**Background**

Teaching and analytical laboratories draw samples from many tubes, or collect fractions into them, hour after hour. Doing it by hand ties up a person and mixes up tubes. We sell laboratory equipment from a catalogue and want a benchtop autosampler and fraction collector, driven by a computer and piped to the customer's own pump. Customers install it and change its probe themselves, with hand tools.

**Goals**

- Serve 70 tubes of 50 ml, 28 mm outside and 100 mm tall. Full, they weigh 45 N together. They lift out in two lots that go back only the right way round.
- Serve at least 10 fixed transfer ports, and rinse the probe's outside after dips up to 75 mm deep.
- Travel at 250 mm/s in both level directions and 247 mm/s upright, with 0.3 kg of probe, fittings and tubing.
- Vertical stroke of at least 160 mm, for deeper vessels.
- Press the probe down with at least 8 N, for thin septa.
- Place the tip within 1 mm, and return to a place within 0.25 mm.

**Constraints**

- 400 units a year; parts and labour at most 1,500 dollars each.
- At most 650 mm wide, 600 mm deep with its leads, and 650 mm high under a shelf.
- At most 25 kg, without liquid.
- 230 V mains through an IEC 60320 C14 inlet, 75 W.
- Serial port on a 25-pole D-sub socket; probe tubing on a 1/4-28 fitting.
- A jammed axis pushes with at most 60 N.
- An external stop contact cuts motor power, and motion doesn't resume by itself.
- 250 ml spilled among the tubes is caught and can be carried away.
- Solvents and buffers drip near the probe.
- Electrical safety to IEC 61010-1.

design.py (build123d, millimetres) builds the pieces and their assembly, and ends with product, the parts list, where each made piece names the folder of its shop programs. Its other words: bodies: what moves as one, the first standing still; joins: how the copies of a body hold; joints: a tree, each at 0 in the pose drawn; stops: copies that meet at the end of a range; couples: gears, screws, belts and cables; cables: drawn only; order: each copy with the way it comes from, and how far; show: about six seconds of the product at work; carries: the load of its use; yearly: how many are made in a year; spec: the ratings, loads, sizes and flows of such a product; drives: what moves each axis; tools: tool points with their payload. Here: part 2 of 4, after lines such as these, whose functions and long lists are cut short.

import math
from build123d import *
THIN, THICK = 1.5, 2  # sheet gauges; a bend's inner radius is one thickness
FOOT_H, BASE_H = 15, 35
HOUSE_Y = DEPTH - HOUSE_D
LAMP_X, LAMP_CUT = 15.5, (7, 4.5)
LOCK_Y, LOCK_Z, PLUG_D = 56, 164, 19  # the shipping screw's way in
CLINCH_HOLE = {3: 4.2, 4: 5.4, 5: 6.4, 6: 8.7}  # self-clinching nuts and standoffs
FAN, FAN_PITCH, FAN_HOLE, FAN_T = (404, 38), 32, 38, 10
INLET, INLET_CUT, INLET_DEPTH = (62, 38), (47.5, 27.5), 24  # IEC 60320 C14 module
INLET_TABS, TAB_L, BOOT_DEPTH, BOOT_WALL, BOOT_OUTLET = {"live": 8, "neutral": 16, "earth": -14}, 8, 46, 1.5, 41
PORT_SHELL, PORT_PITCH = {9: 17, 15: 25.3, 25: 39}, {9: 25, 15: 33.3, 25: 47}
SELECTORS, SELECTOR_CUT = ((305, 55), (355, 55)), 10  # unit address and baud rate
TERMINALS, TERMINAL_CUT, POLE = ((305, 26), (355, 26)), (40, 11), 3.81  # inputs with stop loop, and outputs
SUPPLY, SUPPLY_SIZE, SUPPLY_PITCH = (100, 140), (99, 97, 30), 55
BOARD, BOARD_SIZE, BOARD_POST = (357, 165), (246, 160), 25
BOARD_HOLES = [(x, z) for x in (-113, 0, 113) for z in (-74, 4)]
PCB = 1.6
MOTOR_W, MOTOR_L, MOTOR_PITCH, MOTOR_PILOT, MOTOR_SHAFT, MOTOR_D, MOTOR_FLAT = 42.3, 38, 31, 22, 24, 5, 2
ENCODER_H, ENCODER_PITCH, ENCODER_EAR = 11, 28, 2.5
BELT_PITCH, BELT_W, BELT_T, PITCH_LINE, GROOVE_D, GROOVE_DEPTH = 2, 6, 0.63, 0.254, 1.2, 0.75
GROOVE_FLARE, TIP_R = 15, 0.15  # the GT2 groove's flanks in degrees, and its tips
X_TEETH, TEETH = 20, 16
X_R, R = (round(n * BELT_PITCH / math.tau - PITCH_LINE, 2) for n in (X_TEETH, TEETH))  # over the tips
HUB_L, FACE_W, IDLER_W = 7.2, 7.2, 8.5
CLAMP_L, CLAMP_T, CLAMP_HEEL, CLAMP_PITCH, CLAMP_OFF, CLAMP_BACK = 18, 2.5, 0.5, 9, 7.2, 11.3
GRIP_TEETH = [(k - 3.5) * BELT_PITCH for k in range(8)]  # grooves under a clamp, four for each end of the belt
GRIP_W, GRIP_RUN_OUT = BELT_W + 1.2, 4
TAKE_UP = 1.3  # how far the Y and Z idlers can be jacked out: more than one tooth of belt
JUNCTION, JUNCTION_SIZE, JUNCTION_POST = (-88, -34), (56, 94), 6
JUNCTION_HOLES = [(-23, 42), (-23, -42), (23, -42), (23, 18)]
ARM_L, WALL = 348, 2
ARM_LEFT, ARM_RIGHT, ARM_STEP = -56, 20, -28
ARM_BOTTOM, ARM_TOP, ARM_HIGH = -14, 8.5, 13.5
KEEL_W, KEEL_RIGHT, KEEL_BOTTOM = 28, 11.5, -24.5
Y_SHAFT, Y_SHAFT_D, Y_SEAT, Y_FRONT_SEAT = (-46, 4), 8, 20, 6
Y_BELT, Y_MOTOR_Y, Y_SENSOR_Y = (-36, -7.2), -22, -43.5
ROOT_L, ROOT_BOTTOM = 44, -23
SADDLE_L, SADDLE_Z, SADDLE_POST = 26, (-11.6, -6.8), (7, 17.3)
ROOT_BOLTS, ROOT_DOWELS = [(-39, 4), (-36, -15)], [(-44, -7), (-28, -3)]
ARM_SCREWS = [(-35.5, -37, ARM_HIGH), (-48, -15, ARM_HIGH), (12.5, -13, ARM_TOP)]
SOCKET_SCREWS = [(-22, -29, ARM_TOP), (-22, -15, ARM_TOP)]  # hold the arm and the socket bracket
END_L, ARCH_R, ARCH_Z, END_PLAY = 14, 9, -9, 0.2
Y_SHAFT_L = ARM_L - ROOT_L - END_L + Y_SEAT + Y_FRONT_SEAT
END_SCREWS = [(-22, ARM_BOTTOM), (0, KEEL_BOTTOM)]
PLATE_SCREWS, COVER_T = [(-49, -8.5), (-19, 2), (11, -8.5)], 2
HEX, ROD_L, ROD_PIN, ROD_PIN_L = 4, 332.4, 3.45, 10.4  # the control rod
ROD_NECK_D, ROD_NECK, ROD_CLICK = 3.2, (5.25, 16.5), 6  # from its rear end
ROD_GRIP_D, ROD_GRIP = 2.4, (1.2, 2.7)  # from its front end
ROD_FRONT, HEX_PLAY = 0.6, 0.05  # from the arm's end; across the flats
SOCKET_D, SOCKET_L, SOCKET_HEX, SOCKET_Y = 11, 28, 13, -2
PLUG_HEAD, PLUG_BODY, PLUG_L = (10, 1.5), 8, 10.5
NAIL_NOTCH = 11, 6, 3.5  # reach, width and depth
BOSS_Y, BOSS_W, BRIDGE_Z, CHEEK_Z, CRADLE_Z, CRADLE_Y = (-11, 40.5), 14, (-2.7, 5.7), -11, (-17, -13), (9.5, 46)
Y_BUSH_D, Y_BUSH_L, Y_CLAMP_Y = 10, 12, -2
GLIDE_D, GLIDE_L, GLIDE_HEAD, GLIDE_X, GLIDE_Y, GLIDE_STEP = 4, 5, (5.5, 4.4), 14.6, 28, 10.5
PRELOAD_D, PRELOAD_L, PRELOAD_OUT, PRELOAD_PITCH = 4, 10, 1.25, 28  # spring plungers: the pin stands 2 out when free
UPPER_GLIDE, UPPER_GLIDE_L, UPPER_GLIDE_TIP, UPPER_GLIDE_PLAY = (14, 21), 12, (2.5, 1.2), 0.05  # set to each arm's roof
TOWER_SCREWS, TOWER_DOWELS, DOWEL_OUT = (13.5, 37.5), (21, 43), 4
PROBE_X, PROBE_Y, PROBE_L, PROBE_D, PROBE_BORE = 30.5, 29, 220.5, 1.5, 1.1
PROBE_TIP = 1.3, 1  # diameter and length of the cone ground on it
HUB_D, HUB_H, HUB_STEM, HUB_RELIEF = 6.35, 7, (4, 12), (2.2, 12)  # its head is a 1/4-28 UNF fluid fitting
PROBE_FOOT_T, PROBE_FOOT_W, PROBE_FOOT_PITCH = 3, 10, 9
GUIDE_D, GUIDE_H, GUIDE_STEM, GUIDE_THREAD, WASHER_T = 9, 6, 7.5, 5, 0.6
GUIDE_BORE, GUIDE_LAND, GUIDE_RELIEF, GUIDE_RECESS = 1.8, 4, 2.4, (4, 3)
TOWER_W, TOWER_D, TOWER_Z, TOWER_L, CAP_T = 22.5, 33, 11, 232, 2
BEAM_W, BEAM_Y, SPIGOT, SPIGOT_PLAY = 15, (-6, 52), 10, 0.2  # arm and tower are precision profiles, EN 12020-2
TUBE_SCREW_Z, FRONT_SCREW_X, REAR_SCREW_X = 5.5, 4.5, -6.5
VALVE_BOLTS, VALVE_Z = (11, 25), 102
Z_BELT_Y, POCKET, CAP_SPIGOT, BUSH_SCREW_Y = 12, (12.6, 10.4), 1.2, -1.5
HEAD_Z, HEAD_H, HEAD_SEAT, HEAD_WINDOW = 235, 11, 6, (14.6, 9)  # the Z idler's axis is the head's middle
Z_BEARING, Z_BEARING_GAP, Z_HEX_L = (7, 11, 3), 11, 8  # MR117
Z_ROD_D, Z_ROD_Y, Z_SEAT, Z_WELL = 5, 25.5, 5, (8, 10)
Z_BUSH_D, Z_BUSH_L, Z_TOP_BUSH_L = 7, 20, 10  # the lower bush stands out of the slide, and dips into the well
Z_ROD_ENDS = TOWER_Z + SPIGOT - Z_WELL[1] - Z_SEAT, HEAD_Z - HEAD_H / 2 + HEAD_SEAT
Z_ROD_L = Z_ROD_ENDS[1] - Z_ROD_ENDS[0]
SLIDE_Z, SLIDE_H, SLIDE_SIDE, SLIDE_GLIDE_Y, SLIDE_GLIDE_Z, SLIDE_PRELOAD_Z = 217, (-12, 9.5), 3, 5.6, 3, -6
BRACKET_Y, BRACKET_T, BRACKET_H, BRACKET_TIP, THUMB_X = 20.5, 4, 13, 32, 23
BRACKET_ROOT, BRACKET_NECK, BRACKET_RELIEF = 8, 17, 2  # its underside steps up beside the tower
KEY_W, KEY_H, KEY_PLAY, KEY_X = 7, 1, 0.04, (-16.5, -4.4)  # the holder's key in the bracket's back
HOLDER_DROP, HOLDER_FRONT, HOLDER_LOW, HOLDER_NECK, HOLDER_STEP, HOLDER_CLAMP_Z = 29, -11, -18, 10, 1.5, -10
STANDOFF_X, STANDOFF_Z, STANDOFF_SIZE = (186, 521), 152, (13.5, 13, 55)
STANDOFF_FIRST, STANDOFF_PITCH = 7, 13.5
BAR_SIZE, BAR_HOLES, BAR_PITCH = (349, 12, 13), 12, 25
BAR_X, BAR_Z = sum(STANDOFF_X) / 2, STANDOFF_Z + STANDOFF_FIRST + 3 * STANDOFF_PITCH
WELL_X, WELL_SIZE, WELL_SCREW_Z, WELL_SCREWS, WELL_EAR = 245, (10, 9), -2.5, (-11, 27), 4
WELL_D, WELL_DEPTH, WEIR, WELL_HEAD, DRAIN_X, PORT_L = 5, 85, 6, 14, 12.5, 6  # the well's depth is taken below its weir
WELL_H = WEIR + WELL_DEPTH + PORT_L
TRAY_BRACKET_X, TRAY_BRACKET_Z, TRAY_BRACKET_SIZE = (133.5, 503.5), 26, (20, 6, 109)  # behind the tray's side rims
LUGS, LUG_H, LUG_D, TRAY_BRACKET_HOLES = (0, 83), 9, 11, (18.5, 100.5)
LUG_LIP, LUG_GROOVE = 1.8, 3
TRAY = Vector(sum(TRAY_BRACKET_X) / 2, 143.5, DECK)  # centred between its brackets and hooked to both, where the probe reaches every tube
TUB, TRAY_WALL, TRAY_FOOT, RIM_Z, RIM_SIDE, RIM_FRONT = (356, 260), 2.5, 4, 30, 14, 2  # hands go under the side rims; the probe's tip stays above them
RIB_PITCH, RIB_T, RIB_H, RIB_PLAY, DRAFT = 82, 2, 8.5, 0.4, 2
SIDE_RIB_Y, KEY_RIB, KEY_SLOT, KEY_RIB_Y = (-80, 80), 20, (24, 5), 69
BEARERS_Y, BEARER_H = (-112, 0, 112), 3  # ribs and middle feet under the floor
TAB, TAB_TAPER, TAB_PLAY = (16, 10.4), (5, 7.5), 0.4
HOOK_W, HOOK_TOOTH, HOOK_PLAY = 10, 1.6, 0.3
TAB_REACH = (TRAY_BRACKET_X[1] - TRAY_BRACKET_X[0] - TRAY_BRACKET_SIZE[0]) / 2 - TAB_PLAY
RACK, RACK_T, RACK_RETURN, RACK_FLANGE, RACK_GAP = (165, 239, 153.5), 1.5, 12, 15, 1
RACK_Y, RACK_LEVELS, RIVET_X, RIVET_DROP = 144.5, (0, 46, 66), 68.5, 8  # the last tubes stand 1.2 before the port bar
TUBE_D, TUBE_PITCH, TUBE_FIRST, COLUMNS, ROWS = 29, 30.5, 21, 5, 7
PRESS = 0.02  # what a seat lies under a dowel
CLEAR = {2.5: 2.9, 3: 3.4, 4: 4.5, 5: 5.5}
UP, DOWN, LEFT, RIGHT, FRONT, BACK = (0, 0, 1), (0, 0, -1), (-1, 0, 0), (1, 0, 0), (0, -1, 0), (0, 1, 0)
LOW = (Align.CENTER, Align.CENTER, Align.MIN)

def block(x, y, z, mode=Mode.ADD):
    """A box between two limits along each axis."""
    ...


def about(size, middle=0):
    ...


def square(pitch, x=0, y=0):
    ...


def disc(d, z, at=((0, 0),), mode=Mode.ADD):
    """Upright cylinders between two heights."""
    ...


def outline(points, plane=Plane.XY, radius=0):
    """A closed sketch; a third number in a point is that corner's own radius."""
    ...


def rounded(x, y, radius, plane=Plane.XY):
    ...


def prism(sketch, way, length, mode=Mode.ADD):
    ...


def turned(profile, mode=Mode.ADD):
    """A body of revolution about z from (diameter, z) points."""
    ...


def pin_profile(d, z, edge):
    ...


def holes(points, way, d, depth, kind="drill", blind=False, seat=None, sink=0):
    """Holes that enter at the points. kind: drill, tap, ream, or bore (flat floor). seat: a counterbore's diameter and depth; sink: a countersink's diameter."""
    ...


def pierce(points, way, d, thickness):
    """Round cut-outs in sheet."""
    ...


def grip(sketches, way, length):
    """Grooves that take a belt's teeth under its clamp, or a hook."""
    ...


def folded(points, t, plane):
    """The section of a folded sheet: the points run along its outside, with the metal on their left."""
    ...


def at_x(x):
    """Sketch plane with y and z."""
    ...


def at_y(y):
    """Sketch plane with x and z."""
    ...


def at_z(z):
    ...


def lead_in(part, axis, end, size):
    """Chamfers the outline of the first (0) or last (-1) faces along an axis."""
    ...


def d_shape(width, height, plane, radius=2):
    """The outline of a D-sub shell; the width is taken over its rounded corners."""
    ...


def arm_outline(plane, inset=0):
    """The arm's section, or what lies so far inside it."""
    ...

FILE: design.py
def make_arm_root():
    """Plugs the arm's rear end and carries the Y motor and shaft. Its saddle passes under the drive socket and holds up the arm's right side."""
    x, left, right = Y_BELT[0], ARM_LEFT + WALL + 0.8, -KEEL_W / 2 - 0.5
    with BuildPart() as part:
        block((ARM_LEFT - 2, right), (-ROOT_L, 0), (ROOT_BOTTOM, ARM_BOTTOM - 0.2))
        block((left, right), (-ROOT_L, 0), (ROOT_BOTTOM, ARM_TOP - WALL))
        block((left, ARM_STEP - WALL - 0.8), (-ROOT_L, 0), (ROOT_BOTTOM, ARM_HIGH - WALL))
        lead_in(part, Axis.Z, -1, 0.5)
        prism(outline([(SADDLE_POST[1], 0), (x, 0), (x, -ROOT_L), (right, -ROOT_L), (right, -SADDLE_L, 6.5), (SADDLE_POST[1], -SADDLE_L)][::-1], at_z(SADDLE_Z[0])), UP, SADDLE_Z[1] - SADDLE_Z[0])
        block(SADDLE_POST, (-SADDLE_L, 0), (SADDLE_Z[1], ARM_TOP - WALL))
        prism(rounded(about(14, x), (-ROOT_L - 10, Y_MOTOR_Y + 7), 6.9, at_z(ROOT_BOTTOM)), UP, Y_BELT[1] + 5.7 - ROOT_BOTTOM, Mode.SUBTRACT)
        holes([(x, Y_MOTOR_Y, ROOT_BOTTOM)], UP, MOTOR_PILOT + 0.05, 2.3, "bore")
        holes([(x, Y_MOTOR_Y, Y_BELT[1] + 5.7)], UP, 6.5, 3, blind=True)
        for a, b in square(MOTOR_PITCH, x, Y_MOTOR_Y):
            top = (ARM_HIGH if a < x else ARM_TOP) - WALL
            holes([(a, b, top)], DOWN, CLEAR[3], top - ROOT_BOTTOM, seat=(6.5, top - ROOT_BOTTOM - 6))
        holes([(a, b, z - WALL) for a, b, z in ARM_SCREWS + SOCKET_SCREWS], DOWN, 4, 8, "tap", blind=True)
        holes([(Y_SHAFT[0], -ROOT_L, Y_SHAFT[1])], BACK, Y_SHAFT_D + 0.02, Y_SEAT, "ream", blind=True)
        holes([(a, 0, z) for a, z in ROOT_BOLTS], FRONT, 5, 11.3, "tap", blind=True)
        holes([(a, 0, z) for a, z in ROOT_DOWELS], FRONT, 3 - PRESS, 6.5, "ream", blind=True)
    return part.part


def make_end_block():
    """Closes the arm's front end. The Y idler runs in its arch, and a jack screw on the Y shaft's end tensions the belt."""
    with BuildPart() as part:
        prism(Pos(0, 0, -END_PLAY) * arm_outline(at_y(0), WALL + END_PLAY), BACK, END_L)
        prism(rounded(about(2 * ARCH_R, Y_BELT[0]), (KEEL_BOTTOM - ARCH_R, ARCH_Z + ARCH_R), ARCH_R - 0.1, at_y(0)), BACK, END_L, Mode.SUBTRACT)
        lead_in(part, Axis.Y, 0, 0.3)
        reach, width, depth = NAIL_NOTCH
        prism(rounded((-reach, 0), about(width), 2.1, at_y(0)), BACK, depth, Mode.SUBTRACT)  # a nail lifts the plug and the rod out
        holes([(Y_SHAFT[0], 0, Y_SHAFT[1])], BACK, 6, END_L - Y_FRONT_SEAT, "tap")
        holes([(Y_SHAFT[0], END_L, Y_SHAFT[1])], FRONT, Y_SHAFT_D + 0.02, Y_FRONT_SEAT, "ream", blind=True)
        holes([(0, 0, 0)], BACK, PLUG_BODY + 0.1, END_L, seat=(PLUG_HEAD[0] + 0.3, PLUG_HEAD[1] + 0.1))
        holes([(x, 0, z) for x, z in PLATE_SCREWS], BACK, 3, 8, "tap", blind=True)
        holes([(x, END_L / 2, z + WALL) for x, z in END_SCREWS], UP, 3, 7, "tap", blind=True)
        top = ARM_HIGH - WALL - 2 * END_PLAY
        holes([(Y_BELT[0], END_L / 2, top)], DOWN, 3 - PRESS, top + 1, "ream")
    return part.part


def make_cover_plate():
    with BuildPart() as part:
        prism(arm_outline(at_y(0)), FRONT, COVER_T)
        pierce([(x, 0, z) for x, z in PLATE_SCREWS], FRONT, CLEAR[3], COVER_T)
    return part.part


def make_y_shaft():
    with BuildPart() as part:
        turned(pin_profile(Y_SHAFT_D, (0, Y_SHAFT_L), 0.6))
    return part.part


GLIDE_Z = ARM_BOTTOM + WALL + GLIDE_HEAD[1]
PRELOAD_Z = ARM_TOP - WALL - PRELOAD_OUT


def make_slider():
    """Runs on the Y shaft at the left. At the right two spring plungers hold its glide pin down on the arm's floor, and a rigid upper glide takes the probe's thrust to the roof.
    The tower's base is dowelled in its cradle."""
    x, z = Y_SHAFT
    cheek, web = BEAM_W / 2 + 0.1, Y_BELT[0] + R
    with BuildPart() as part:
        prism(outline([(x - BOSS_W / 2, BOSS_Y[0], 1), (web, BOSS_Y[0]), (web, CRADLE_Y[0], 3), (-cheek, CRADLE_Y[0]), (-cheek, CRADLE_Y[1]), (-13, CRADLE_Y[1]), (-13, BOSS_Y[1], 3), (x - BOSS_W / 2, BOSS_Y[1], 1)],
                      at_z(BRIDGE_Z[0])), UP, BRIDGE_Z[1] - BRIDGE_Z[0])
        prism(rounded(about(BOSS_W, x), BOSS_Y, 1, at_z(z)), UP, z - BRIDGE_Z[0])
        block((Y_BELT[0] - 1, web), (BOSS_Y[0], CRADLE_Y[0] - 3), (CHEEK_Z, z))  # the Y belt is clamped to this web
        for side in ((-13, -cheek), (cheek, ARM_RIGHT - WALL - 0.5)):
            block(side, CRADLE_Y, (CHEEK_Z, BRIDGE_Z[1]))
        block((-11.3, GLIDE_STEP), CRADLE_Y, (CRADLE_Z[0], CHEEK_Z))
        block((GLIDE_STEP, ARM_RIGHT), CRADLE_Y, (CHEEK_Z, GLIDE_Z), Mode.SUBTRACT)
        block(about(2 * cheek), CRADLE_Y, (CRADLE_Z[1], ARM_TOP), Mode.SUBTRACT)
        holes([(x, BOSS_Y[0], z)], BACK, Y_BUSH_D, BOSS_Y[1] - BOSS_Y[0], "ream")
        floor, end = web - GROOVE_DEPTH, Y_BELT[1] + BELT_W / 2 + GRIP_RUN_OUT
        groove = [(floor, CHEEK_Z), (web + GRIP_RUN_OUT, CHEEK_Z), (web + GRIP_RUN_OUT, end), (floor, end, GRIP_RUN_OUT)]
        grip([outline(groove, at_y(Y_CLAMP_Y + y - GROOVE_D / 2)) for y in GRIP_TEETH], BACK, GROOVE_D)
        holes([(GLIDE_X, GLIDE_Y, GLIDE_Z)], UP, GLIDE_D, GLIDE_L + 0.5, "ream", blind=True)
        holes([(*UPPER_GLIDE, GLIDE_Z)], UP, 4, BRIDGE_Z[1] - GLIDE_Z, "tap")
        holes([(GLIDE_X, y, BRIDGE_Z[1]) for y in about(PRELOAD_PITCH, GLIDE_Y)], DOWN, PRELOAD_D + 0.03, BRIDGE_Z[1] - PRELOAD_Z + PRELOAD_L, "ream", blind=True)
        holes([(0, y, CRADLE_Z[1]) for y in TOWER_DOWELS], DOWN, 3 - PRESS, CRADLE_Z[1] - CRADLE_Z[0], "ream")
        holes([(0, y, CRADLE_Z[0]) for y in TOWER_SCREWS], UP, CLEAR[3], CRADLE_Z[1] - CRADLE_Z[0])
        holes([(a, PROBE_Y, CRADLE_Z[0]) for a in about(PROBE_FOOT_PITCH)], UP, 3, CRADLE_Z[1] - CRADLE_Z[0], "tap")
        holes([(web, y, Y_BELT[1] + CLAMP_OFF) for y in about(CLAMP_PITCH, Y_CLAMP_Y)], LEFT, 3, 6, "tap", blind=True)
    return part.part


def make_glide_pin():
    """Its stem is pressed into a slide. Its head, above z = 0, glides on a profile's wall and stops the slide from rolling."""
    (d, h), stem = GLIDE_HEAD, GLIDE_D + 0.05
    with BuildPart() as part:
        turned([(0, -GLIDE_L), (stem - 0.8, -GLIDE_L), (stem, 0.4 - GLIDE_L), (stem, 0), (d, 0), (d, h - 0.4), (d - 0.8, h), (0, h)])
    return part.part


def make_probe_foot():
    with BuildPart() as part:
        prism(rounded((-10.5, PROBE_X + 6), about(PROBE_FOOT_W), 1.5), DOWN, PROBE_FOOT_T)
        holes([(x, 0, -PROBE_FOOT_T) for x in about(PROBE_FOOT_PITCH)], UP, CLEAR[3], PROBE_FOOT_T, sink=6.7)
        holes([(PROBE_X, 0, -PROBE_FOOT_T)], UP, GUIDE_THREAD, PROBE_FOOT_T, "tap", sink=6.2)
    return part.part


def make_probe_guide():
    """Screws into the foot from below, and leads the probe by a short land. Fully lifted, the tip is still through the land, and hangs free in the recess below it."""
    with BuildPart() as part:
        turned([(0, -GUIDE_H), (GUIDE_D - 1, -GUIDE_H), (GUIDE_D, 0.5 - GUIDE_H), (GUIDE_D, 0), (GUIDE_THREAD, 0), (GUIDE_THREAD, GUIDE_STEM - 0.5), (GUIDE_THREAD - 1, GUIDE_STEM), (0, GUIDE_STEM)])
        holes([(0, 0, GUIDE_STEM)], DOWN, GUIDE_RELIEF, GUIDE_STEM + GUIDE_H - GUIDE_RECESS[1] - GUIDE_LAND, blind=True, sink=3.2)
        holes([(0, 0, -GUIDE_H)], UP, GUIDE_BORE, GUIDE_RECESS[1] + GUIDE_LAND + 1, seat=GUIDE_RECESS)
    return part.part


def rod_profile():
    """The turned ends of the control rod: a pin with a groove to pull it by at the front; a neck and a short head at the rear, which swivels in the socket."""
    over, (a, b), (head, neck) = 2 * HEX, ROD_GRIP, (ROD_L - z for z in ROD_NECK)
    return [(0, 0), (ROD_PIN - 0.8, 0), (ROD_PIN, 0.4), (ROD_PIN, a), (ROD_GRIP_D, a), (ROD_GRIP_D, b), (ROD_PIN, b), (ROD_PIN, ROD_PIN_L), (over, ROD_PIN_L),
            (over, neck), (ROD_NECK_D, neck), (ROD_NECK_D, head), (over, head), (over, ROD_L - 2.5), (HEX - 1, ROD_L), (0, ROD_L)]


def make_control_rod():
    with BuildPart() as part:
        with BuildSketch():
            RegularPolygon(HEX / 2, 6, major_radius=False)
        extrude(amount=ROD_L)
        turned(rod_profile(), Mode.INTERSECT)
    return part.part


SOCKET_SET_Z, SOCKET_CLICK_Z = 6, SOCKET_Y + ARM_L - (ROD_FRONT + ROD_L - ROD_CLICK)
PLUNGER = 2, 3.5, 0.3  # diameter, length and stroke


def make_drive_socket():
    """Couples the Z motor's shaft to the control rod."""
    with BuildPart() as part:
        turned(pin_profile(SOCKET_D, (0, SOCKET_L), 0.5))
        holes([(0, 0, 0)], UP, MOTOR_D + 0.02, SOCKET_L - SOCKET_HEX - 2, "ream", blind=True)
        holes([(0, 0, SOCKET_L)], DOWN, HEX + HEX_PLAY, SOCKET_HEX + 2, sink=6)
        with BuildSketch(at_z(SOCKET_L)):
            RegularPolygon((HEX + HEX_PLAY) / 2, 6, major_radius=False)
        extrude(amount=-SOCKET_HEX - 3, mode=Mode.SUBTRACT)
        holes([(0, SOCKET_D / 2, SOCKET_SET_Z)], FRONT, 3, SOCKET_D / 2 - 1.5, "tap")
        holes([(0, SOCKET_D / 2, SOCKET_CLICK_Z)], FRONT, PLUNGER[0] + 0.03, SOCKET_D / 2 - 1.5, "ream")
    return part.part


def make_rod_plug():
    """The control rod's front bearing, held in by the cover plate."""
    d, h = PLUG_HEAD
    with BuildPart() as part:
        turned([(0, 0), (d - 0.6, 0), (d, 0.3), (d, h), (PLUG_BODY, h), (PLUG_BODY, PLUG_L - 0.5), (PLUG_BODY - 1, PLUG_L), (0, PLUG_L)])
        holes([(0, 0, PLUG_L)], DOWN, ROD_PIN + 0.15, PLUG_L, sink=4.6)
    return part.part


# ================================================================ tower
def tower_outline(z, inset=0):
    return rounded(about(TOWER_W - 2 * inset), (inset, TOWER_D - inset), 0.5 if inset == WALL else 1, at_z(z))


def spigot_outline(z):
    """Fits the tower's inside. It lies against the left wall, on which the glide pin runs, and leaves the profile's tolerance to the right."""
    return Pos(0.02 - SPIGOT_PLAY, 0, 0) * tower_outline(z, WALL + SPIGOT_PLAY)


BEARING_Y = about(Z_BEARING_GAP + 2 * Z_BEARING[2], Z_BELT_Y)  # the outer faces of the pulley's bearings
ROD_BUSH_D = Z_BEARING[1] - 0.04


def make_tower_base():
    """Its beam reaches through the arm's slot, and holds the pulley that slides along the control rod."""
    top, flange = TOWER_Z + SPIGOT, TOWER_Z - 2
    with BuildPart() as part:
        prism(rounded(about(BEAM_W), BEAM_Y, 1, at_z(CRADLE_Z[1])), UP, flange - CRADLE_Z[1])
        prism(tower_outline(flange), UP, TOWER_Z - flange)
        prism(spigot_outline(TOWER_Z), UP, SPIGOT)
        lead_in(part, Axis.Z, -1, 0.5)
        floor = -R - BELT_T - 0.8
        prism(rounded(about(POCKET[0]), about(POCKET[1], Z_BELT_Y), 3.1, at_z(floor)), UP, top - floor, Mode.SUBTRACT)
        holes([(0, BEAM_Y[0], 0)], BACK, Z_BEARING[1] + 0.01, BEARING_Y[1] - BEAM_Y[0], "bore")
        holes([(0, BEARING_Y[1], 0)], BACK, HEX + 1.5, BEAM_Y[1] - BEARING_Y[1], seat=(9.2, 0.8))  # the recess clears the inner ring
        holes([(0, Z_ROD_Y, top)], DOWN, Z_ROD_D + 0.02, top - Z_ROD_ENDS[0], "ream", blind=True, seat=Z_WELL)
        holes([(0, y, CRADLE_Z[1]) for y in TOWER_DOWELS], UP, 3.03, DOWEL_OUT + 0.5, "ream", blind=True)
        holes([(0, TOWER_SCREWS[0], CRADLE_Z[1])], UP, 3, floor - CRADLE_Z[1], "tap")
        holes([(0, y, CRADLE_Z[1]) for y in (BUSH_SCREW_Y, TOWER_SCREWS[1])], UP, 3, 8, "tap", blind=True)
        holes([(FRONT_SCREW_X, WALL + SPIGOT_PLAY, TOWER_Z + TUBE_SCREW_Z)], BACK, 3, 6.5, "tap")
        holes([(REAR_SCREW_X, TOWER_D - WALL - SPIGOT_PLAY, TOWER_Z + TUBE_SCREW_Z)], FRONT, 3, 6, "tap", blind=True)
    return part.part


def grooves(teeth, radius):
    """Where the tooth grooves of a pulley lie."""
    r = radius - GROOVE_DEPTH + GROOVE_D / 2
    return [(r * math.cos(k * math.tau / teeth), r * math.sin(k * math.tau / teeth)) for k in range(teeth)]


def pulley_section():
    """GT2 pulley stock of sixteen teeth."""
    r, flare = GROOVE_D / 2, math.radians(GROOVE_FLARE)
    x, y = -r * math.sin(flare), r * math.cos(flare)
    lip = y + (1 - x) * math.tan(flare)
    with BuildSketch() as section:
        Circle(R)
        with PolarLocations(R - GROOVE_DEPTH + r, TEETH):
            Circle(r, mode=Mode.SUBTRACT)
            Polygon((x, -y), (1, -lip), (1, lip), (x, y), align=None, mode=Mode.SUBTRACT)
        fillet([v for v in section.vertices() if math.hypot(v.X, v.Y) > R - 0.01], TIP_R)
    return section.sketch


def z_pulley_profile(tip):
    journal, end, shoulder = Z_BEARING[0] + 0.008, Z_BEARING_GAP / 2 + Z_BEARING[2], Z_BEARING_GAP / 2
    half = [(0, end), (journal - 0.6, end), (journal, end - 0.3), (journal, shoulder), (journal + 0.8, shoulder), (journal + 0.8, shoulder - 1.5), (tip, shoulder - 1.5)]
    return [(d, -z) for d, z in half] + half[::-1]


def make_z_pulley():
    """A length of pulley stock with two journals; its hexagon is short, so that the control rod can lean in it."""
    end = Z_BEARING_GAP / 2 + Z_BEARING[2]
    with BuildPart() as part:
        extrude(pulley_section(), end, both=True)
        turned(z_pulley_profile(3 * R), Mode.INTERSECT)
        with BuildSketch():
            RegularPolygon((HEX + HEX_PLAY) / 2, 6, major_radius=False)
        extrude(amount=end, both=True, mode=Mode.SUBTRACT)
        for z, way in ((end, DOWN), (-end, UP)):
            holes([(0, 0, z)], way, HEX + 0.9, end - Z_HEX_L / 2, blind=True, sink=5.4)
        holes([(0, 0, end)], DOWN, HEX + HEX_PLAY, 2 * end)
    return part.part


def make_rod_bush():
    """Locked in the tower's base: it holds the bearings in and leads the control rod to the pulley."""
    length = BEARING_Y[0] - BEAM_Y[0]
    with BuildPart() as part:
        turned(pin_profile(ROD_BUSH_D, (0, length), 0.3))
        holes([(0, 0, length)], DOWN, HEX + 1.5, length, seat=(9.2, 0.8))
    return part.part

def make_tower():
    """A hollow extrusion, slotted on the right for the probe bracket."""
    with BuildPart() as part:
        prism(tower_outline(0), UP, TOWER_L)
        prism(tower_outline(0, WALL), UP, TOWER_L, Mode.SUBTRACT)
        top = SLIDE_Z - TOWER_Z + BRACKET_H / 2 + 6
        prism(rounded(about(BRACKET_T + 1.2, BRACKET_Y + BRACKET_T / 2), (-10, top), 2.5, at_x(TOWER_W / 2)), LEFT, WALL, Mode.SUBTRACT)
        holes([(FRONT_SCREW_X, 0, TUBE_SCREW_Z)], BACK, CLEAR[3], WALL)
        holes([(REAR_SCREW_X, TOWER_D, TUBE_SCREW_Z)], FRONT, CLEAR[3], WALL)
        prism(rounded(about(CLEAR[3], REAR_SCREW_X), about(CLEAR[3] + TAKE_UP, HEAD_Z - TOWER_Z + TAKE_UP / 2), 1.65, at_y(TOWER_D)), FRONT, WALL, Mode.SUBTRACT)  # for the idler head
        holes([(-TOWER_W / 2, y, VALVE_Z) for y in VALVE_BOLTS], RIGHT, 3, WALL, "tap")
    return part.part


def make_tower_cap():
    """Bonded into the tower; its spigot is cut away over the Z idler."""
    with BuildPart() as part:
        prism(tower_outline(0), UP, CAP_T)
        prism(tower_outline(0, WALL + SPIGOT_PLAY), DOWN, CAP_SPIGOT)
        block(about(TOWER_W), about(HEAD_WINDOW[1], Z_BELT_Y), (-CAP_SPIGOT, 0), Mode.SUBTRACT)
        lead_in(part, Axis.Z, 0, 0.3)
    return part.part


def make_idler_head():
    """Stands on the Z rod with a jack screw, so that the belt is closed and tensioned before the tower slides over it."""
    low, high = about(HEAD_H)
    with BuildPart() as part:
        prism(spigot_outline(low), UP, HEAD_H)
        lead_in(part, Axis.Z, -1, 0.5)
        prism(rounded(about(HEAD_WINDOW[0]), about(HEAD_WINDOW[1], Z_BELT_Y), 1.55, at_z(low)), UP, HEAD_H, Mode.SUBTRACT)
        holes([(0, Z_ROD_Y, high)], DOWN, 3, HEAD_H - HEAD_SEAT, "tap")
        holes([(0, Z_ROD_Y, low)], UP, Z_ROD_D + 0.02, HEAD_SEAT, "ream", blind=True)
        holes([(0, WALL + SPIGOT_PLAY, 0)], BACK, 3 - PRESS, 17.5, "ream", blind=True)
        holes([(REAR_SCREW_X, TOWER_D - WALL - SPIGOT_PLAY, 0)], FRONT, 3, 6, "tap", blind=True)
    return part.part


def make_z_rod():
    with BuildPart() as part:
        turned(pin_profile(Z_ROD_D, (0, Z_ROD_L), 0.5))
    return part.part


PRELOAD_X = TOWER_W / 2 - WALL - PRELOAD_OUT
KEYWAY_X = PROBE_X + KEY_X[0] - 3.3, BRACKET_TIP + 5
TONGUE_Y = BRACKET_Y + BRACKET_T - PROBE_Y


def make_z_slide():
    """Runs on the Z rod in two bushes, and a spring plunger holds its glide pin on the tower's wall. Its bracket reaches out through the slot."""
    front, back, root = BRACKET_Y, BRACKET_Y + BRACKET_T, BRACKET_ROOT
    first, last = WALL + 0.6, TOWER_D - WALL - 0.6
    with BuildPart() as part:
        prism(outline([(-R, first), (SLIDE_SIDE, first), (SLIDE_SIDE, front - 5.5, 4), (root, front, 4), (BRACKET_TIP, front), (BRACKET_TIP, back), (root, back, 4), (4.5, last), (-R, last)],
                      at_z(SLIDE_H[0])), UP, SLIDE_H[1] - SLIDE_H[0])
        for z in ((SLIDE_H[0], -BRACKET_H / 2), (BRACKET_H / 2, SLIDE_H[1])):
            block((root, BRACKET_TIP), (0, TOWER_D), z, Mode.SUBTRACT)
        block((root, BRACKET_NECK), (0, TOWER_D), (SLIDE_H[0], BRACKET_RELIEF - BRACKET_H / 2), Mode.SUBTRACT)
        prism(rounded(KEYWAY_X, about(KEY_W + KEY_PLAY / 2), 3.1, at_y(back)), FRONT, KEY_H + 0.2, Mode.SUBTRACT)
        holes([(0, Z_ROD_Y, SLIDE_H[1])], DOWN, Z_BUSH_D, SLIDE_H[1] - SLIDE_H[0], "ream")
        grip([rounded(about(GRIP_W, Z_BELT_Y), about(GROOVE_D, z), 0.5, at_x(-R)) for z in GRIP_TEETH], RIGHT, GROOVE_DEPTH)
        holes([(-R, SLIDE_GLIDE_Y, SLIDE_GLIDE_Z)], RIGHT, GLIDE_D, R + SLIDE_SIDE, "ream")
        holes([(SLIDE_SIDE, SLIDE_GLIDE_Y, SLIDE_PRELOAD_Z)], LEFT, PRELOAD_D + 0.03, SLIDE_SIDE - PRELOAD_X + PRELOAD_L, "ream", blind=True)
        holes([(-R, Z_BELT_Y + CLAMP_OFF, z) for z in about(CLAMP_PITCH)], RIGHT, 3, 6, "tap", blind=True)
        holes([(THUMB_X, front, 0)], BACK, 3.2, BRACKET_T)
    return part.part


def make_probe_holder():
    """Its tongue is keyed into the bracket's back. The probe's hub rests in the notch, at z = 0, and the tubing nut stands beside the tongue."""
    shoulder, top = HOLDER_DROP - BRACKET_H / 2 - 0.2, HOLDER_DROP + BRACKET_H / 2 - 1
    left, right, back, notch, key = -5.5, 6, 6, -5, TONGUE_Y - KEY_H
    across, (low, high) = (KEY_X[0], right), about(KEY_W - KEY_PLAY / 2, HOLDER_DROP)
    with BuildPart() as part:
        prism(outline([(left, HOLDER_LOW), (right, HOLDER_LOW), (right, shoulder), (KEY_X[1], shoulder, 0), (KEY_X[1], top), (KEY_X[0], top), (KEY_X[0], shoulder + 2.1), (-11, shoulder + 2.1, 2),
                       (-11, HOLDER_NECK), (left, HOLDER_NECK, 2)], at_y(HOLDER_FRONT), 0.5), BACK, back - HOLDER_FRONT)
        block(across, (HOLDER_FRONT, key), (shoulder, top), Mode.SUBTRACT)
        for z in ((shoulder, low), (high, top)):
            block(across, (key, TONGUE_Y), z, Mode.SUBTRACT)
        block(across, (HOLDER_FRONT, HOLDER_FRONT + HOLDER_STEP), (HOLDER_LOW, HOLDER_NECK), Mode.SUBTRACT)
        block(across, (back - 2, back), (HOLDER_NECK, top), Mode.SUBTRACT)
        block(across, (notch, back), (0, HOLDER_NECK), Mode.SUBTRACT)
        block((KEY_X[1], right), (notch, back), (0, shoulder), Mode.SUBTRACT)
        holes([(0, 0, HOLDER_LOW)], UP, HUB_STEM[0] + 0.05, -HOLDER_LOW, "ream")
        holes([(THUMB_X - PROBE_X, key, HOLDER_DROP)], BACK, 3, back - 2 - key, "tap")
        holes([(0, HOLDER_FRONT + HOLDER_STEP, HOLDER_CLAMP_Z)], BACK, 3, -HOLDER_FRONT - HOLDER_STEP - 0.8, "tap", blind=True)
        holes([(-1.5, HOLDER_FRONT, 15.5)], BACK, 2.5, 4, blind=True)
    return part.part


def make_probe():
    """Stainless tube, flush with the top of its hub."""
    with BuildPart() as part:
        turned([(PROBE_BORE, -PROBE_L), (PROBE_TIP[0], -PROBE_L), (PROBE_D, PROBE_TIP[1] - PROBE_L), (PROBE_D, 0), (PROBE_BORE, 0)])
    return part.part


def make_probe_hub():
    """Its head takes the tubing nut. Its stem takes the thumbscrew, and is relieved so that the probe can give."""
    d, length = HUB_STEM
    with BuildPart() as part:
        turned([(0, -length), (d - 0.8, -length), (d, 0.4 - length), (d, 0), (HUB_D, 0), (HUB_D, HUB_H - 0.7), (HUB_D - 1.4, HUB_H), (0, HUB_H)])
        holes([(0, 0, -length)], UP, *HUB_RELIEF, blind=True)
        holes([(0, 0, HUB_H)], DOWN, PROBE_D + 0.05, HUB_H + length - HUB_RELIEF[1], sink=2)
    return part.part


# ================================================================ port bar, tray and racks
def make_standoff():
    """Two holes for its own screws, and two heights for the port bar."""
    w, d, h = STANDOFF_SIZE
    z = [STANDOFF_FIRST + k * STANDOFF_PITCH for k in range(4)]
    with BuildPart() as part:
        prism(rounded(about(w), (0, h), 0.8, at_y(0)), FRONT, d)
        holes([(0, -d, a) for a in z[::2]], BACK, CLEAR[4], d, seat=(8.5, 3))
        holes([(0, -d, a) for a in z[1::2]], BACK, 4, d, "tap")
    return part.part


def make_port_bar():
    length, d, h = BAR_SIZE
    with BuildPart() as part:
        block(about(length), (-d, 0), about(h))
        holes([(x - BAR_X, -d, 0) for x in STANDOFF_X], BACK, CLEAR[4], d)
        holes([((k - (BAR_HOLES - 1) / 2) * BAR_PITCH, -d / 2, h / 2) for k in range(BAR_HOLES)], DOWN, 4, h, "tap")  # for transfer ports
        holes([(WELL_X - BAR_X + x, 0, WELL_SCREW_Z) for x in WELL_SCREWS], FRONT, 3, 7.5, "tap", blind=True)
    return part.part


def make_rinse_well():
    """Hangs behind the port bar, its top at z = 0. The probe fills the well round itself, which spills over a weir into the drain; a plug closes the well's foot."""
    (w, d), ear = WELL_SIZE, WELL_EAR
    left, right, head = WELL_SCREWS[0] - ear, WELL_SCREWS[1] + ear, DRAIN_X + w / 2
    with BuildPart() as part:
        prism(outline([(-w / 2, -WELL_H), (w / 2, -WELL_H), (w / 2, -WELL_HEAD, 2.6), (head, -WELL_HEAD), (head, -2 * ear, 2.6), (right, -2 * ear), (right, 0), (left, 0), (left, -2 * ear), (-w / 2, -2 * ear, 3)],
                      at_y(0), 1), BACK, d)
        for x in ((left, -w / 2), (head, right)):
            block(x, (ear, d), (-WELL_H, 0), Mode.SUBTRACT)
        prism(rounded((-WELL_D / 2, DRAIN_X + WELL_D / 2), about(WELL_D, d / 2), 2.4), DOWN, WEIR, Mode.SUBTRACT)
        holes([(0, d / 2, -WEIR)], DOWN, WELL_D, WELL_H / 2 - WEIR)
        holes([(0, d / 2, -WELL_H)], UP, WELL_D, WELL_H / 2)
        holes([(0, d / 2, -WELL_H)], UP, 6, PORT_L + 1.5, "tap", blind=True)
        holes([(DRAIN_X, d / 2, -WELL_HEAD)], UP, 6, WELL_HEAD - WEIR, "tap")
        holes([(x, ear, -ear) for x in WELL_SCREWS], FRONT, CLEAR[3], ear)
    return part.part


def make_tray_bracket():
    """The tray hooks behind the lip of the lower lug; or of the upper one, when it stands on spacers."""
    w, d, h = TRAY_BRACKET_SIZE
    with BuildPart() as part:
        block(about(w), (-d, 0), (0, h))
        for z in LUGS:
            block(about(w), (-LUG_D, 0), (z, z + LUG_H))
        grip([rounded((LUG_LIP - LUG_D, -d), (z + LUG_H - LUG_GROOVE, z + LUG_H), 0, at_x(-w / 2)) for z in LUGS], RIGHT, w)
        holes([(0, -d, z) for z in TRAY_BRACKET_HOLES], BACK, CLEAR[3], d)
    return part.part


def under_rim(drop=0):
    """All that lies below the top of the tray's rim, or so far under it."""
    return extrude(rounded(about(2 * TUB[1]), (-RIM_Z, RIM_Z - drop), 0, at_x(0)), TUB[0], both=True, mode=Mode.PRIVATE)


def drafted(x, y, z, radius, angle):
    """A body whose size is given at z[0], and grows toward z[1] by the angle."""
    grow = abs(z[1] - z[0]) * math.tan(math.radians(angle))
    return loft([rounded(x, y, radius, at_z(z[0])), rounded((x[0] - grow, x[1] + grow), (y[0] - grow, y[1] + grow), radius + grow if radius else 0, at_z(z[1]))], ruled=True, mode=Mode.PRIVATE)


def tray_ribs():
    """Each rack has its own ribs on all four sides, and an off-centre key that takes it only the right way round."""
    (w, d, _), shift = RACK, RACK_Y - TRAY.Y
    front, back = about(d + 2 * RIB_PLAY, shift)
    inner, outer = about(w - 4 * RACK_T + 2 * RIB_PLAY, (w + RACK_GAP) / 2)
    return [*[(about(RIB_T, (k - 1.5) * RIB_PITCH), y) for k in range(4) for y in ((-TUB[1] / 2 - 1, front), (back, TUB[1] / 2 + 1))],
            *[(x, about(RIB_T, y)) for y in SIDE_RIB_Y for x in ((-TUB[0] / 2 - 1, -outer), (-inner, inner), (outer, TUB[0] / 2 + 1))],
            *[(about(KEY_RIB, x), about(RIB_T, shift + KEY_RIB_Y)) for x in about(w + RACK_GAP)]]


def tray_room():
    """The tray's inside, with the ribs that locate the racks and the hollows of its feet."""
    floor = TRAY_FOOT + TRAY_WALL
    x, y = about(TUB[0] - 2 * TRAY_WALL), about(TUB[1] - 2 * TRAY_WALL)
    with BuildPart() as room:
        add(drafted(x, y, (floor, RIM_Z + 5), 1.5, DRAFT))
        fillet(room.edges().group_by(Axis.Z)[0], 1.2)
        for a, b in tray_ribs():
            add(drafted(a, b, (floor, floor + RIB_H), 0, -1), mode=Mode.SUBTRACT)
        for a, b in tray_feet():
            add(drafted(about(14 - 2 * TRAY_WALL, a), about(14 - 2 * TRAY_WALL, b), (TRAY_WALL, floor), 1, DRAFT))
    return room.part


def tray_feet():
    """One at each corner, and a row where the two racks meet."""
    return [(x, y) for x in about(TUB[0] - 20) for y in about(TUB[1] - 20)] + [(0, y) for y in BEARERS_Y]


LUG_FRONT, HOOK_Z = HOUSE_Y - LUG_D - TRAY.Y, TRAY_BRACKET_Z + LUG_H + HOOK_PLAY
HOOK_END = HOUSE_Y - TRAY_BRACKET_SIZE[1] - TRAY.Y - HOOK_PLAY


def hook_blanks():
    """The two hooks on the rear ends of the side rims, as if they were full."""
    return [drafted(about(HOOK_W, x), (TUB[1] / 2 - TRAY_WALL, HOOK_END + 0.4), (RIM_Z - TRAY_WALL, HOOK_Z + TRAY_WALL), 0, -3) for x in about(TRAY_BRACKET_X[1] - TRAY_BRACKET_X[0])]


def tray_body():
    """The tray's outside, as if it were full. Pushed home, its two tapered tabs go between the brackets, and its hooks ride up and drop behind their lips."""
    x, y = about(TUB[0]), about(TUB[1])
    rim, tip, tooth = y[1] + 0.4, y[1] + TAB[1], LUG_FRONT + LUG_LIP + HOOK_PLAY
    gap = outline([(rim, 0), (tip, 0), (tip, HOOK_Z), (HOOK_END, HOOK_Z), (tooth + 0.4, HOOK_Z - HOOK_TOOTH), (tooth + 0.1, HOOK_Z - HOOK_TOOTH), (tooth, HOOK_Z), (LUG_FRONT, HOOK_Z), (rim, RIM_Z)], at_x(0))
    with BuildPart() as hooks:
        add(hook_blanks())
        extrude(gap, TUB[0], both=True, mode=Mode.SUBTRACT)
        add(under_rim(), mode=Mode.SUBTRACT)
    with BuildPart() as tub:
        add(drafted(x, (y[0], y[1] - 0.1), (TRAY_FOOT, RIM_Z + 5), 3, 1))
        fillet(tub.edges().group_by(Axis.Z)[0], TRAY_WALL)
    with BuildPart() as body:
        add(drafted((x[0] - RIM_SIDE, x[1] + RIM_SIDE), (y[0] - RIM_FRONT, rim), (RIM_Z, RIM_Z + 5), 1.5, 1))
        add(drafted((x[0] - RIM_SIDE, x[1] + RIM_SIDE), (y[0] - RIM_FRONT, rim), (RIM_Z, TRAY_FOOT), 1.5, -1))
        for s in (1, -1):
            tab = [(TAB_REACH - TAB[0], y[1] - 1), (TAB_REACH, y[1] - 1), (TAB_REACH, tip - TAB_TAPER[1], 2), (TAB_REACH - TAB_TAPER[0], tip, 2), (TAB_REACH - TAB[0], tip, 2)]
            prism(outline([(s * a, *b) for a, *b in tab], at_z(RIM_Z)), DOWN, TRAY_WALL)
        add(under_rim(TRAY_WALL), mode=Mode.SUBTRACT)
        add(tub.part)
        for a, b in tray_feet():
            add(drafted(about(14, a), about(14, b), (0, TRAY_FOOT), 2, DRAFT))
        for b in BEARERS_Y:
            add(drafted(about(TUB[0] - 40), about(RIB_T, b), (TRAY_FOOT, TRAY_FOOT - BEARER_H), 0, -1))
        add(under_rim(), mode=Mode.INTERSECT)
        add(hooks.part)
    return body.part


def make_tray():
    with BuildPart() as part:
        add(tray_body())
        add(tray_room(), mode=Mode.SUBTRACT)
    return part.part


RIVETS = [(x, RACK[2] - level - RIVET_DROP) for level in RACK_LEVELS for x in (-RIVET_X, RIVET_X)]
TUBES = [((c - (COLUMNS - 1) / 2) * TUBE_PITCH, TUBE_FIRST - RACK[1] / 2 + (r + c % 2 / 2) * TUBE_PITCH) for c in range(COLUMNS) for r in range(ROWS)]


def make_rack_shell():
    """Front, bottom and back in one strip, stiffened by returns."""
    (w, d, h), t = RACK, RACK_T
    with BuildPart() as part:
        prism(folded([(-d / 2, h), (-d / 2, 0), (d / 2, 0), (d / 2, h)], t, at_x(2 * t - w / 2)), RIGHT, w - 4 * t)
        for s in (1, -1):
            prism(folded([(s * x, s * y) for x, y in ((w / 2, d / 2 - RACK_RETURN), (w / 2, d / 2), (-w / 2, d / 2), (-w / 2, d / 2 - RACK_RETURN))], t, at_z(2 * t + 1)), UP, h - 2 * t - 1)
            pierce([(x, s * d / 2, z) for x, z in RIVETS], (0, -s, 0), 3.1, t)
        prism(rounded(about(KEY_SLOT[0]), about(KEY_SLOT[1], KEY_RIB_Y), 1), UP, t, Mode.SUBTRACT)  # for the tray's key
    return part.part


def rack_deck(tubes):
    """A plate with its top at z = 0, a flange in front and two tabs behind."""
    t = RACK_T
    w, d = RACK[0] / 2 - t - 0.3, RACK[1] / 2 - t
    with BuildPart() as part:
        block((-w, w), (2 * t + 1 - d, d - 2 * t - 1), (-t, 0))
        prism(folded([(0, 0), (-d, 0), (-d, -RACK_FLANGE)], t, at_x(t - w)), RIGHT, 2 * (w - t))
        tab = w - t - RIVET_X
        for x in (-RIVET_X, RIVET_X):
            prism(folded([(d, -RACK_FLANGE), (d, 0), (0, 0)], t, at_x(x - tab)), RIGHT, 2 * tab)
        block(about(2 * (RIVET_X - tab - t)), (0, d - 0.2), (-t, 0))
        for s in (1, -1):
            pierce([(x, s * d, -RIVET_DROP) for x in (-RIVET_X, RIVET_X)], (0, -s, 0), 3.1, t)
        if tubes:
            disc(TUBE_D, (-t, 0), tubes, Mode.SUBTRACT)
    return part.part


def make_rack_plate():
    return rack_deck(TUBES)


def make_rack_shelf():
    return rack_deck([])


# ================================================================ boards
def board(size, fixings):
    with BuildPart() as part:
        prism(rounded(about(size[0]), about(size[1]), 2), UP, PCB)
        disc(3.2, (0, PCB), fixings, Mode.SUBTRACT)
    return part.part


def make_main_board():
    return board(BOARD_SIZE, BOARD_HOLES)


def make_junction_board():
    return board(JUNCTION_SIZE, JUNCTION_HOLES)


# ================================================================ bought parts
HEADS = {"ISO4762": {3: (5.5, 3), 4: (7, 4), 5: (8.5, 5)}, "ISO7380": {3: (5.7, 1.65), 4: (7.6, 2.2), 5: (9.5, 2.75)},
         "ISO7045": {2.5: (5, 2.1), 3: (5.6, 2.4), 4: (8, 3.1)}, "ISO10642": {3: (6.72, 1.86)}, "ISO4026": {3: (3, 0), 4: (4, 0), 6: (6, 0)}}


def hexagon(flats, z, mode=Mode.ADD):
    with BuildSketch(at_z(z[0])) as sketch:
        RegularPolygon(flats / 2, 6, major_radius=False)
    prism(sketch.sketch, UP, z[1] - z[0], mode)


def shank(d, length):
    return [(0, -length), (0.77 * d, -length), (d, 0.12 * d - length)]


def make_screw(name):
    standard, size = name.split(" M")
    d, length = map(float, size.split("x"))
    head, h = HEADS[standard][d]
    crown = {"ISO4762": [(d, 0), (head, 0), (head, 0.9 * h), (0.9 * head, h), (0, h)], "ISO7380": [(d, 0), (head, 0), (head, 0.15 * h), (0.85 * head, 0.55 * h), (0.5 * head, h), (0, h)],
             "ISO7045": [(d, 0), (head, 0), (head, 0.45 * h), (0.85 * head, 0.8 * h), (0.55 * head, h), (0, h)], "ISO10642": [(d, -h), (head, 0), (0, 0)], "ISO4026": [(d, 0), (0, 0)]}[standard]
    top = crown[-1][1]
    with BuildPart() as part:
        turned(shank(d, length) + crown)
        if standard == "ISO7045":
            for x, y in ((0.5 * head, 0.2 * d), (0.2 * d, 0.5 * head)):
                block(about(x), about(y), (top - 0.6 * h, top), Mode.SUBTRACT)
        else:
            hexagon({"ISO4762": 0.8, "ISO4026": 0.5}.get(standard, 0.63) * d, (top - 0.38 * d, top), Mode.SUBTRACT)
    return part.part


def make_turned(profile):
    with BuildPart() as part:
        turned(profile)
    return part.part


def make_ring(bore, d, z):
    return make_turned([(bore, z[0]), (d, z[0]), (d, z[1]), (bore, z[1])])


def make_clinch_nut(d):
    body, h = {3: (6.3, 1.5), 4: (7.9, 2), 5: (8.7, 2), 6: (11, 4)}[d]
    return make_turned([(d, -0.9), (CLINCH_HOLE[d], -0.9), (CLINCH_HOLE[d], 0), (body, 0), (body, h), (d, h)])


def make_nut(d, flats, h):
    with BuildPart() as part:
        hexagon(flats, (0, h))
        disc(d, (0, h), mode=Mode.SUBTRACT)
    return part.part


def make_toothed_nut():
    """A nut M4 on its captive toothed washer."""
    with BuildPart() as part:
        disc(8, (0, 0.8))
        with PolarLocations(4, 8):
            Box(1.4, 1, 0.8, align=LOW, mode=Mode.SUBTRACT)
        hexagon(7, (0.8, 4))
        disc(4, (0, 4), mode=Mode.SUBTRACT)
    return part.part


def make_o_ring(bore, cord):
    with BuildPart() as part:
        Torus((bore + cord) / 2, cord / 2)
    return part.part


def make_rubber_foot(d, stem):
    with BuildPart() as part:
        turned([(0, -FOOT_H), (24, -FOOT_H), (26.5, 1.5 - FOOT_H), (28, 0), (d, 0), (d, stem), (0, stem)])
        if stem > BASE_H / 2:
            hexagon(3, (stem - 3, stem), Mode.SUBTRACT)
    return part.part


def make_thumbscrew(d, length, head, h, slot=0):
    with BuildPart() as part:
        turned(shank(d, length) + [(d, 0), (head, 0), (head, h - 0.6), (head - 1.2, h), (0, h)])
        disc(0.7, (0, h), [(head / 2 * math.cos(k * math.tau / 24), head / 2 * math.sin(k * math.tau / 24)) for k in range(24)], Mode.SUBTRACT)
        if slot:
            block(about(head), about(slot), (h - slot, h), Mode.SUBTRACT)
    return part.part


def make_rivet():
    grip = 2 * RACK_T
    head = [(3, 0), (5.25, 0), (4.6, 0.8), (3.2, 1.45), (1.6, 1.8), (1.2, 1.8), (1.2, 1), (0, 1)]
    return make_turned([(d, -grip - z) for d, z in head[::-1]] + head)


def make_stator():
    """NEMA 17: its face is at z = 0 and its socket toward +y."""
    half = MOTOR_W / 2
    with BuildPart() as part:
        for z, corner in (((-8, 0), 3.5), ((9 - MOTOR_L, -8), 6), ((-MOTOR_L, 9 - MOTOR_L), 3.5)):
            with BuildSketch(at_z(z[0])) as section:
                Rectangle(MOTOR_W, MOTOR_W)
                chamfer(section.vertices(), corner)
            extrude(amount=z[1] - z[0])
        disc(MOTOR_PILOT, (0, 2))
        block(about(16), (half, half + 5), (1 - MOTOR_L, 8 - MOTOR_L))
        block(about(13.5), (half + 1, half + 5), (2.2 - MOTOR_L, 6.8 - MOTOR_L), Mode.SUBTRACT)
        disc(26, (9.5 - MOTOR_L, -8.5), mode=Mode.SUBTRACT)
        disc(MOTOR_D + 0.06, (-MOTOR_L, 2), mode=Mode.SUBTRACT)
        disc(3, (-6, 0), square(MOTOR_PITCH), Mode.SUBTRACT)
        disc(2.5, (-MOTOR_L, 5 - MOTOR_L), [(x, 0) for x in about(ENCODER_PITCH)], Mode.SUBTRACT)
    return part.part


def make_rotor():
    with BuildPart() as part:
        turned(pin_profile(MOTOR_D, (-MOTOR_L - ENCODER_H + 2.5, MOTOR_SHAFT), 0.4))
        disc(25.4, (9.6 - MOTOR_L, -8.6))
        block(about(MOTOR_D), (MOTOR_FLAT, MOTOR_D), (4, MOTOR_SHAFT), Mode.SUBTRACT)
    return part.part


def make_encoder():
    """Its base lies on the motor's back, at z = 0."""
    with BuildPart() as part:
        prism(rounded(about(ENCODER_PITCH + 7), about(10), 4.9), DOWN, ENCODER_EAR)
        disc(22, (0, -ENCODER_H))
        block(about(14), (0, 16), (0, -ENCODER_H))
        block(about(11), (13, 16), (-3, 3 - ENCODER_H), Mode.SUBTRACT)
        disc(19.5, (0, 1.5 - ENCODER_H), mode=Mode.SUBTRACT)
        disc(CLEAR[2.5], (0, -ENCODER_EAR), [(x, 0) for x in about(ENCODER_PITCH)], Mode.SUBTRACT)
    return part.part


def make_code_wheel():
    return make_turned([(MOTOR_D, -8), (18, -8), (18, -7.5), (9, -7.5), (9, -1.5), (MOTOR_D, -1.5)])


def make_pulley(teeth, radius, hub):
    """The middle of the belt is at z = 0, the hub below."""
    half = FACE_W / 2
    with BuildPart() as part:
        disc(2 * radius, (-half, half))
        disc(GROOVE_D, (-half, half), grooves(teeth, radius), Mode.SUBTRACT)
        disc(hub, (-half - HUB_L, -half))
        disc(hub, (half, half + 1))
        disc(MOTOR_D, (-half - HUB_L, half + 1), mode=Mode.SUBTRACT)
        pierce([(0, 0, -half - HUB_L / 2)], BACK, 3, hub)
    return part.part


def make_idler(teeth, radius, flange, race):
    half = FACE_W / 2
    with BuildPart() as part:
        disc(2 * radius, (-half, half))
        disc(GROOVE_D, (-half, half), grooves(teeth, radius), Mode.SUBTRACT)
        for s in (1, -1):
            disc(flange, (s * half, s * (IDLER_W / 2 - 0.15)))
        turned([(0, -5), (race + 0.06, -5), (race + 0.06, -1), (race + 1.06, -1), (race + 1.06, 1), (race + 0.06, 1), (race + 0.06, 5), (0, 5)], Mode.SUBTRACT)
    return part.part


def make_inner_race(bore, race, width):
    return make_turned([(bore, -width / 2), (race, -width / 2), (race, -0.95), (race + 1, -0.95), (race + 1, 0.95), (race, 0.95), (race, width / 2), (bore, width / 2)])


def make_bearing_ring(outer):
    bore, d, w = Z_BEARING
    gap, half = 0.06 * outer, w / 2
    race = [(8.6 + gap, -half), (8.6 + gap, -0.7 - gap), (9.8 + gap, -0.7 - gap), (9.8 + gap, 0.7 + gap), (8.6 + gap, 0.7 + gap), (8.6 + gap, half)]
    if outer:
        race = [(9.4, -half), (9.4, 0.2 - half), (race[0][0], 0.2 - half), *race[1:-1], (race[0][0], half - 0.2), (9.4, half - 0.2), (9.4, half)]
    seat, edge = (d, -0.3) if outer else (bore, 0.4)
    return make_turned([*race, (seat + edge, half), (seat, half - 0.2), (seat, 0.2 - half), (seat + edge, -half)])


def make_belt(centres, radius):
    """A loop along x from a pulley at the origin; without its teeth."""
    with BuildPart() as part:
        with BuildSketch(), Locations((centres / 2, 0)):
            SlotCenterToCenter(centres, 2 * (radius + BELT_T))
            SlotCenterToCenter(centres, 2 * radius, mode=Mode.SUBTRACT)
        extrude(amount=BELT_W / 2, both=True)
    return part.part


def make_sensor():
    """Its face is at z = 0."""
    with BuildPart() as part:
        disc(5, (0, -22))
        disc(3.5, (-22, -25))
    return part.part


def make_supply():
    w, h, d = SUPPLY_SIZE
    with BuildPart() as part:
        block(about(w), about(h), (0, d))
        block(about(w - 10), (-h / 2, 14 - h / 2), (14, d), Mode.SUBTRACT)
        disc(6, (14, 16), [(9.5 * k, 7 - h / 2) for k in range(-2, 3)])  # terminals
        block(about(5 * 9.5 + 1.5), (-h / 2, 14 - h / 2), (20, 21.5))  # their cover and barriers
        for k in range(6):
            block(about(1.5, 9.5 * (k - 2.5)), (-h / 2, 14 - h / 2), (14, 20))
        disc(4.5, (20, 21.5), [(9.5 * k, 7 - h / 2) for k in range(-2, 3)], Mode.SUBTRACT)
        for k in range(-4, 5):
            block(about(3, 9.5 * k), (-24, 38), (d - 1, d), Mode.SUBTRACT)
        disc(3, (0, 5), [(x, 0) for x in about(SUPPLY_PITCH)], Mode.SUBTRACT)
    return part.part


def snap_body(cut, depth, flange, h):
    """A fitting that snaps into a rectangular cut-out; the panel's face is at z = 0."""
    block(about(cut[0] + 2 * flange), about(cut[1] + 2 * flange), (0, h))
    block(about(cut[0] - 0.2), about(cut[1] - 0.2), (0, -depth))
    for s in (1, -1):
        x = s * (cut[0] / 2 - 0.1)
        prism(outline([(x, -THIN), (x + s * 0.5, -THIN), (x, -THIN - 3)], at_y(-cut[1] / 4)), BACK, cut[1] / 2)


def make_inlet():
    """IEC 60320 C14, with fuse drawer and switch."""
    with BuildPart() as part:
        snap_body(INLET_CUT, INLET_DEPTH, 2, 2)
        for x in INLET_TABS.values():
            block(about(0.8, x), about(6.3), (-INLET_DEPTH, -INLET_DEPTH - TAB_L))
        prism(outline([(-22, -12), (-10, -12), (-6, -8), (-6, 8), (-10, 12), (-22, 12)], at_z(2)), DOWN, 17, Mode.SUBTRACT)
        for x, y in ((-16, -7), (-16, 7), (-12, 0)):
            block(about(4, x), about(2, y), (-15, -2))
        block((-3, 6), about(23), (2, 2.8))
        prism(outline([(-9, 2), (9, 2), (9, 6), (-9, 3)], at_x(10)), RIGHT, 11)
    return part.part


def make_inlet_boot():
    """Shuts in the inlet's tabs; the wires leave through its top, at -y."""
    w, h = (size - 0.25 for size in INLET_CUT)
    with BuildPart() as part:
        prism(rounded(about(w + 2 * BOOT_WALL), about(h + 2 * BOOT_WALL), BOOT_WALL, at_z(-6)), DOWN, BOOT_DEPTH - 6)
        block(about(w), about(h), (0, BOOT_WALL - BOOT_DEPTH), Mode.SUBTRACT)
        pierce([(x, 0, -BOOT_OUTLET) for x in INLET_TABS.values()], FRONT, 4, h)
    return part.part


def make_port(pins):
    """A D-sub socket behind the panel, whose inner face is at z = 0."""
    with BuildPart() as part:
        prism(rounded(about(PORT_PITCH[pins] + 6), about(12.5), 1), DOWN, 3)
        prism(d_shape(PORT_SHELL[pins] + 2, 10, Plane.XY), DOWN, 10)
        prism(d_shape(PORT_SHELL[pins] - 0.6, 7.9, Plane.XY), UP, 6)
        disc(1.1, (2, 6), [((k - (pins - 1) / 2) * 1.385, 1.42 * (-1) ** k) for k in range(pins)], Mode.SUBTRACT)
        disc(3, (0, -3), [(x, 0) for x in about(PORT_PITCH[pins])], Mode.SUBTRACT)
    return part.part


def make_jack_screw():
    with BuildPart() as part:
        hexagon(4.75, (0, 4.8))
        disc(3, (0, -5))
        disc(2.4, (1, 4.8), mode=Mode.SUBTRACT)
    return part.part

def make_terminals():
    with BuildPart() as part:
        snap_body(TERMINAL_CUT, 12, 1.5, 6)
        for k in range(10):
            block(about(2.4, (k - 4.5) * POLE), about(4), (1, 6), Mode.SUBTRACT)
    return part.part


def make_stop_link():
    """Bridges two poles of a terminal block."""
    with BuildPart() as part:
        block(about(POLE + 3), about(4), (6, 9))
        for x in about(POLE):
            block(about(2.4, x), about(4), (1.5, 6))
    return part.part


def snap_profile(hole, depth, head, h):
    return [(0, -depth), (hole - 0.2, -depth), (hole + 0.8, -THIN), (hole - 0.2, -THIN), (hole - 0.2, 0), (head, 0), (head, h / 2), (head - 2, h), (0, h)]


def make_selector():
    with BuildPart() as part:
        turned(snap_profile(SELECTOR_CUT, 12, 13, 2))
        block(about(1), about(6), (1, 2), Mode.SUBTRACT)
    return part.part


def make_hole_plug():
    with BuildPart() as part:
        turned(snap_profile(PLUG_D, 4, 22, 1.4))
        disc(PLUG_D - 2.4, (-4, 0), mode=Mode.SUBTRACT)
    return part.part


def make_lamp():
    with BuildPart() as part:
        snap_body(LAMP_CUT, 10, 1, 1)
        block(about(5.6), about(3), (-2, 1), Mode.SUBTRACT)
    return part.part


def make_lamp_lens():
    with BuildPart() as part:
        block(about(5.6), about(3), (-2, 1.1))
    return part.part


def make_fan():
    with BuildPart() as part:
        prism(rounded(about(40), about(40), 3), DOWN, FAN_T)
        disc(FAN_HOLE, (0, -FAN_T), mode=Mode.SUBTRACT)
        disc(20, (0, -FAN_T))
        for k in range(7):
            prism(Rot(0, 0, k * 360 / 7) * outline([(-3, -2), (-2, -2), (3, -8), (2, -8)], at_x(9)), (math.cos(k * math.tau / 7), math.sin(k * math.tau / 7), 0), 9)
        for x, y in ((40, 2), (2, 40)):
            block(about(x), about(y), (0, -1.5))
        disc(CLEAR[3], (0, -FAN_T), square(FAN_PITCH), Mode.SUBTRACT)
    return part.part


def make_fan_guard():
    with BuildPart() as part:
        for d in (36, 25, 14):
            disc(d, (0, 1.2))
            disc(d - 2.4, (0, 1.2), mode=Mode.SUBTRACT)
        with Locations(Rot(0, 0, 45), Rot(0, 0, 135)):
            Box(FAN_PITCH * math.sqrt(2), 1.2, 1.2, align=LOW)
        disc(6, (0, 1.2), square(FAN_PITCH))
        disc(CLEAR[3], (0, 1.2), square(FAN_PITCH), Mode.SUBTRACT)
    return part.part
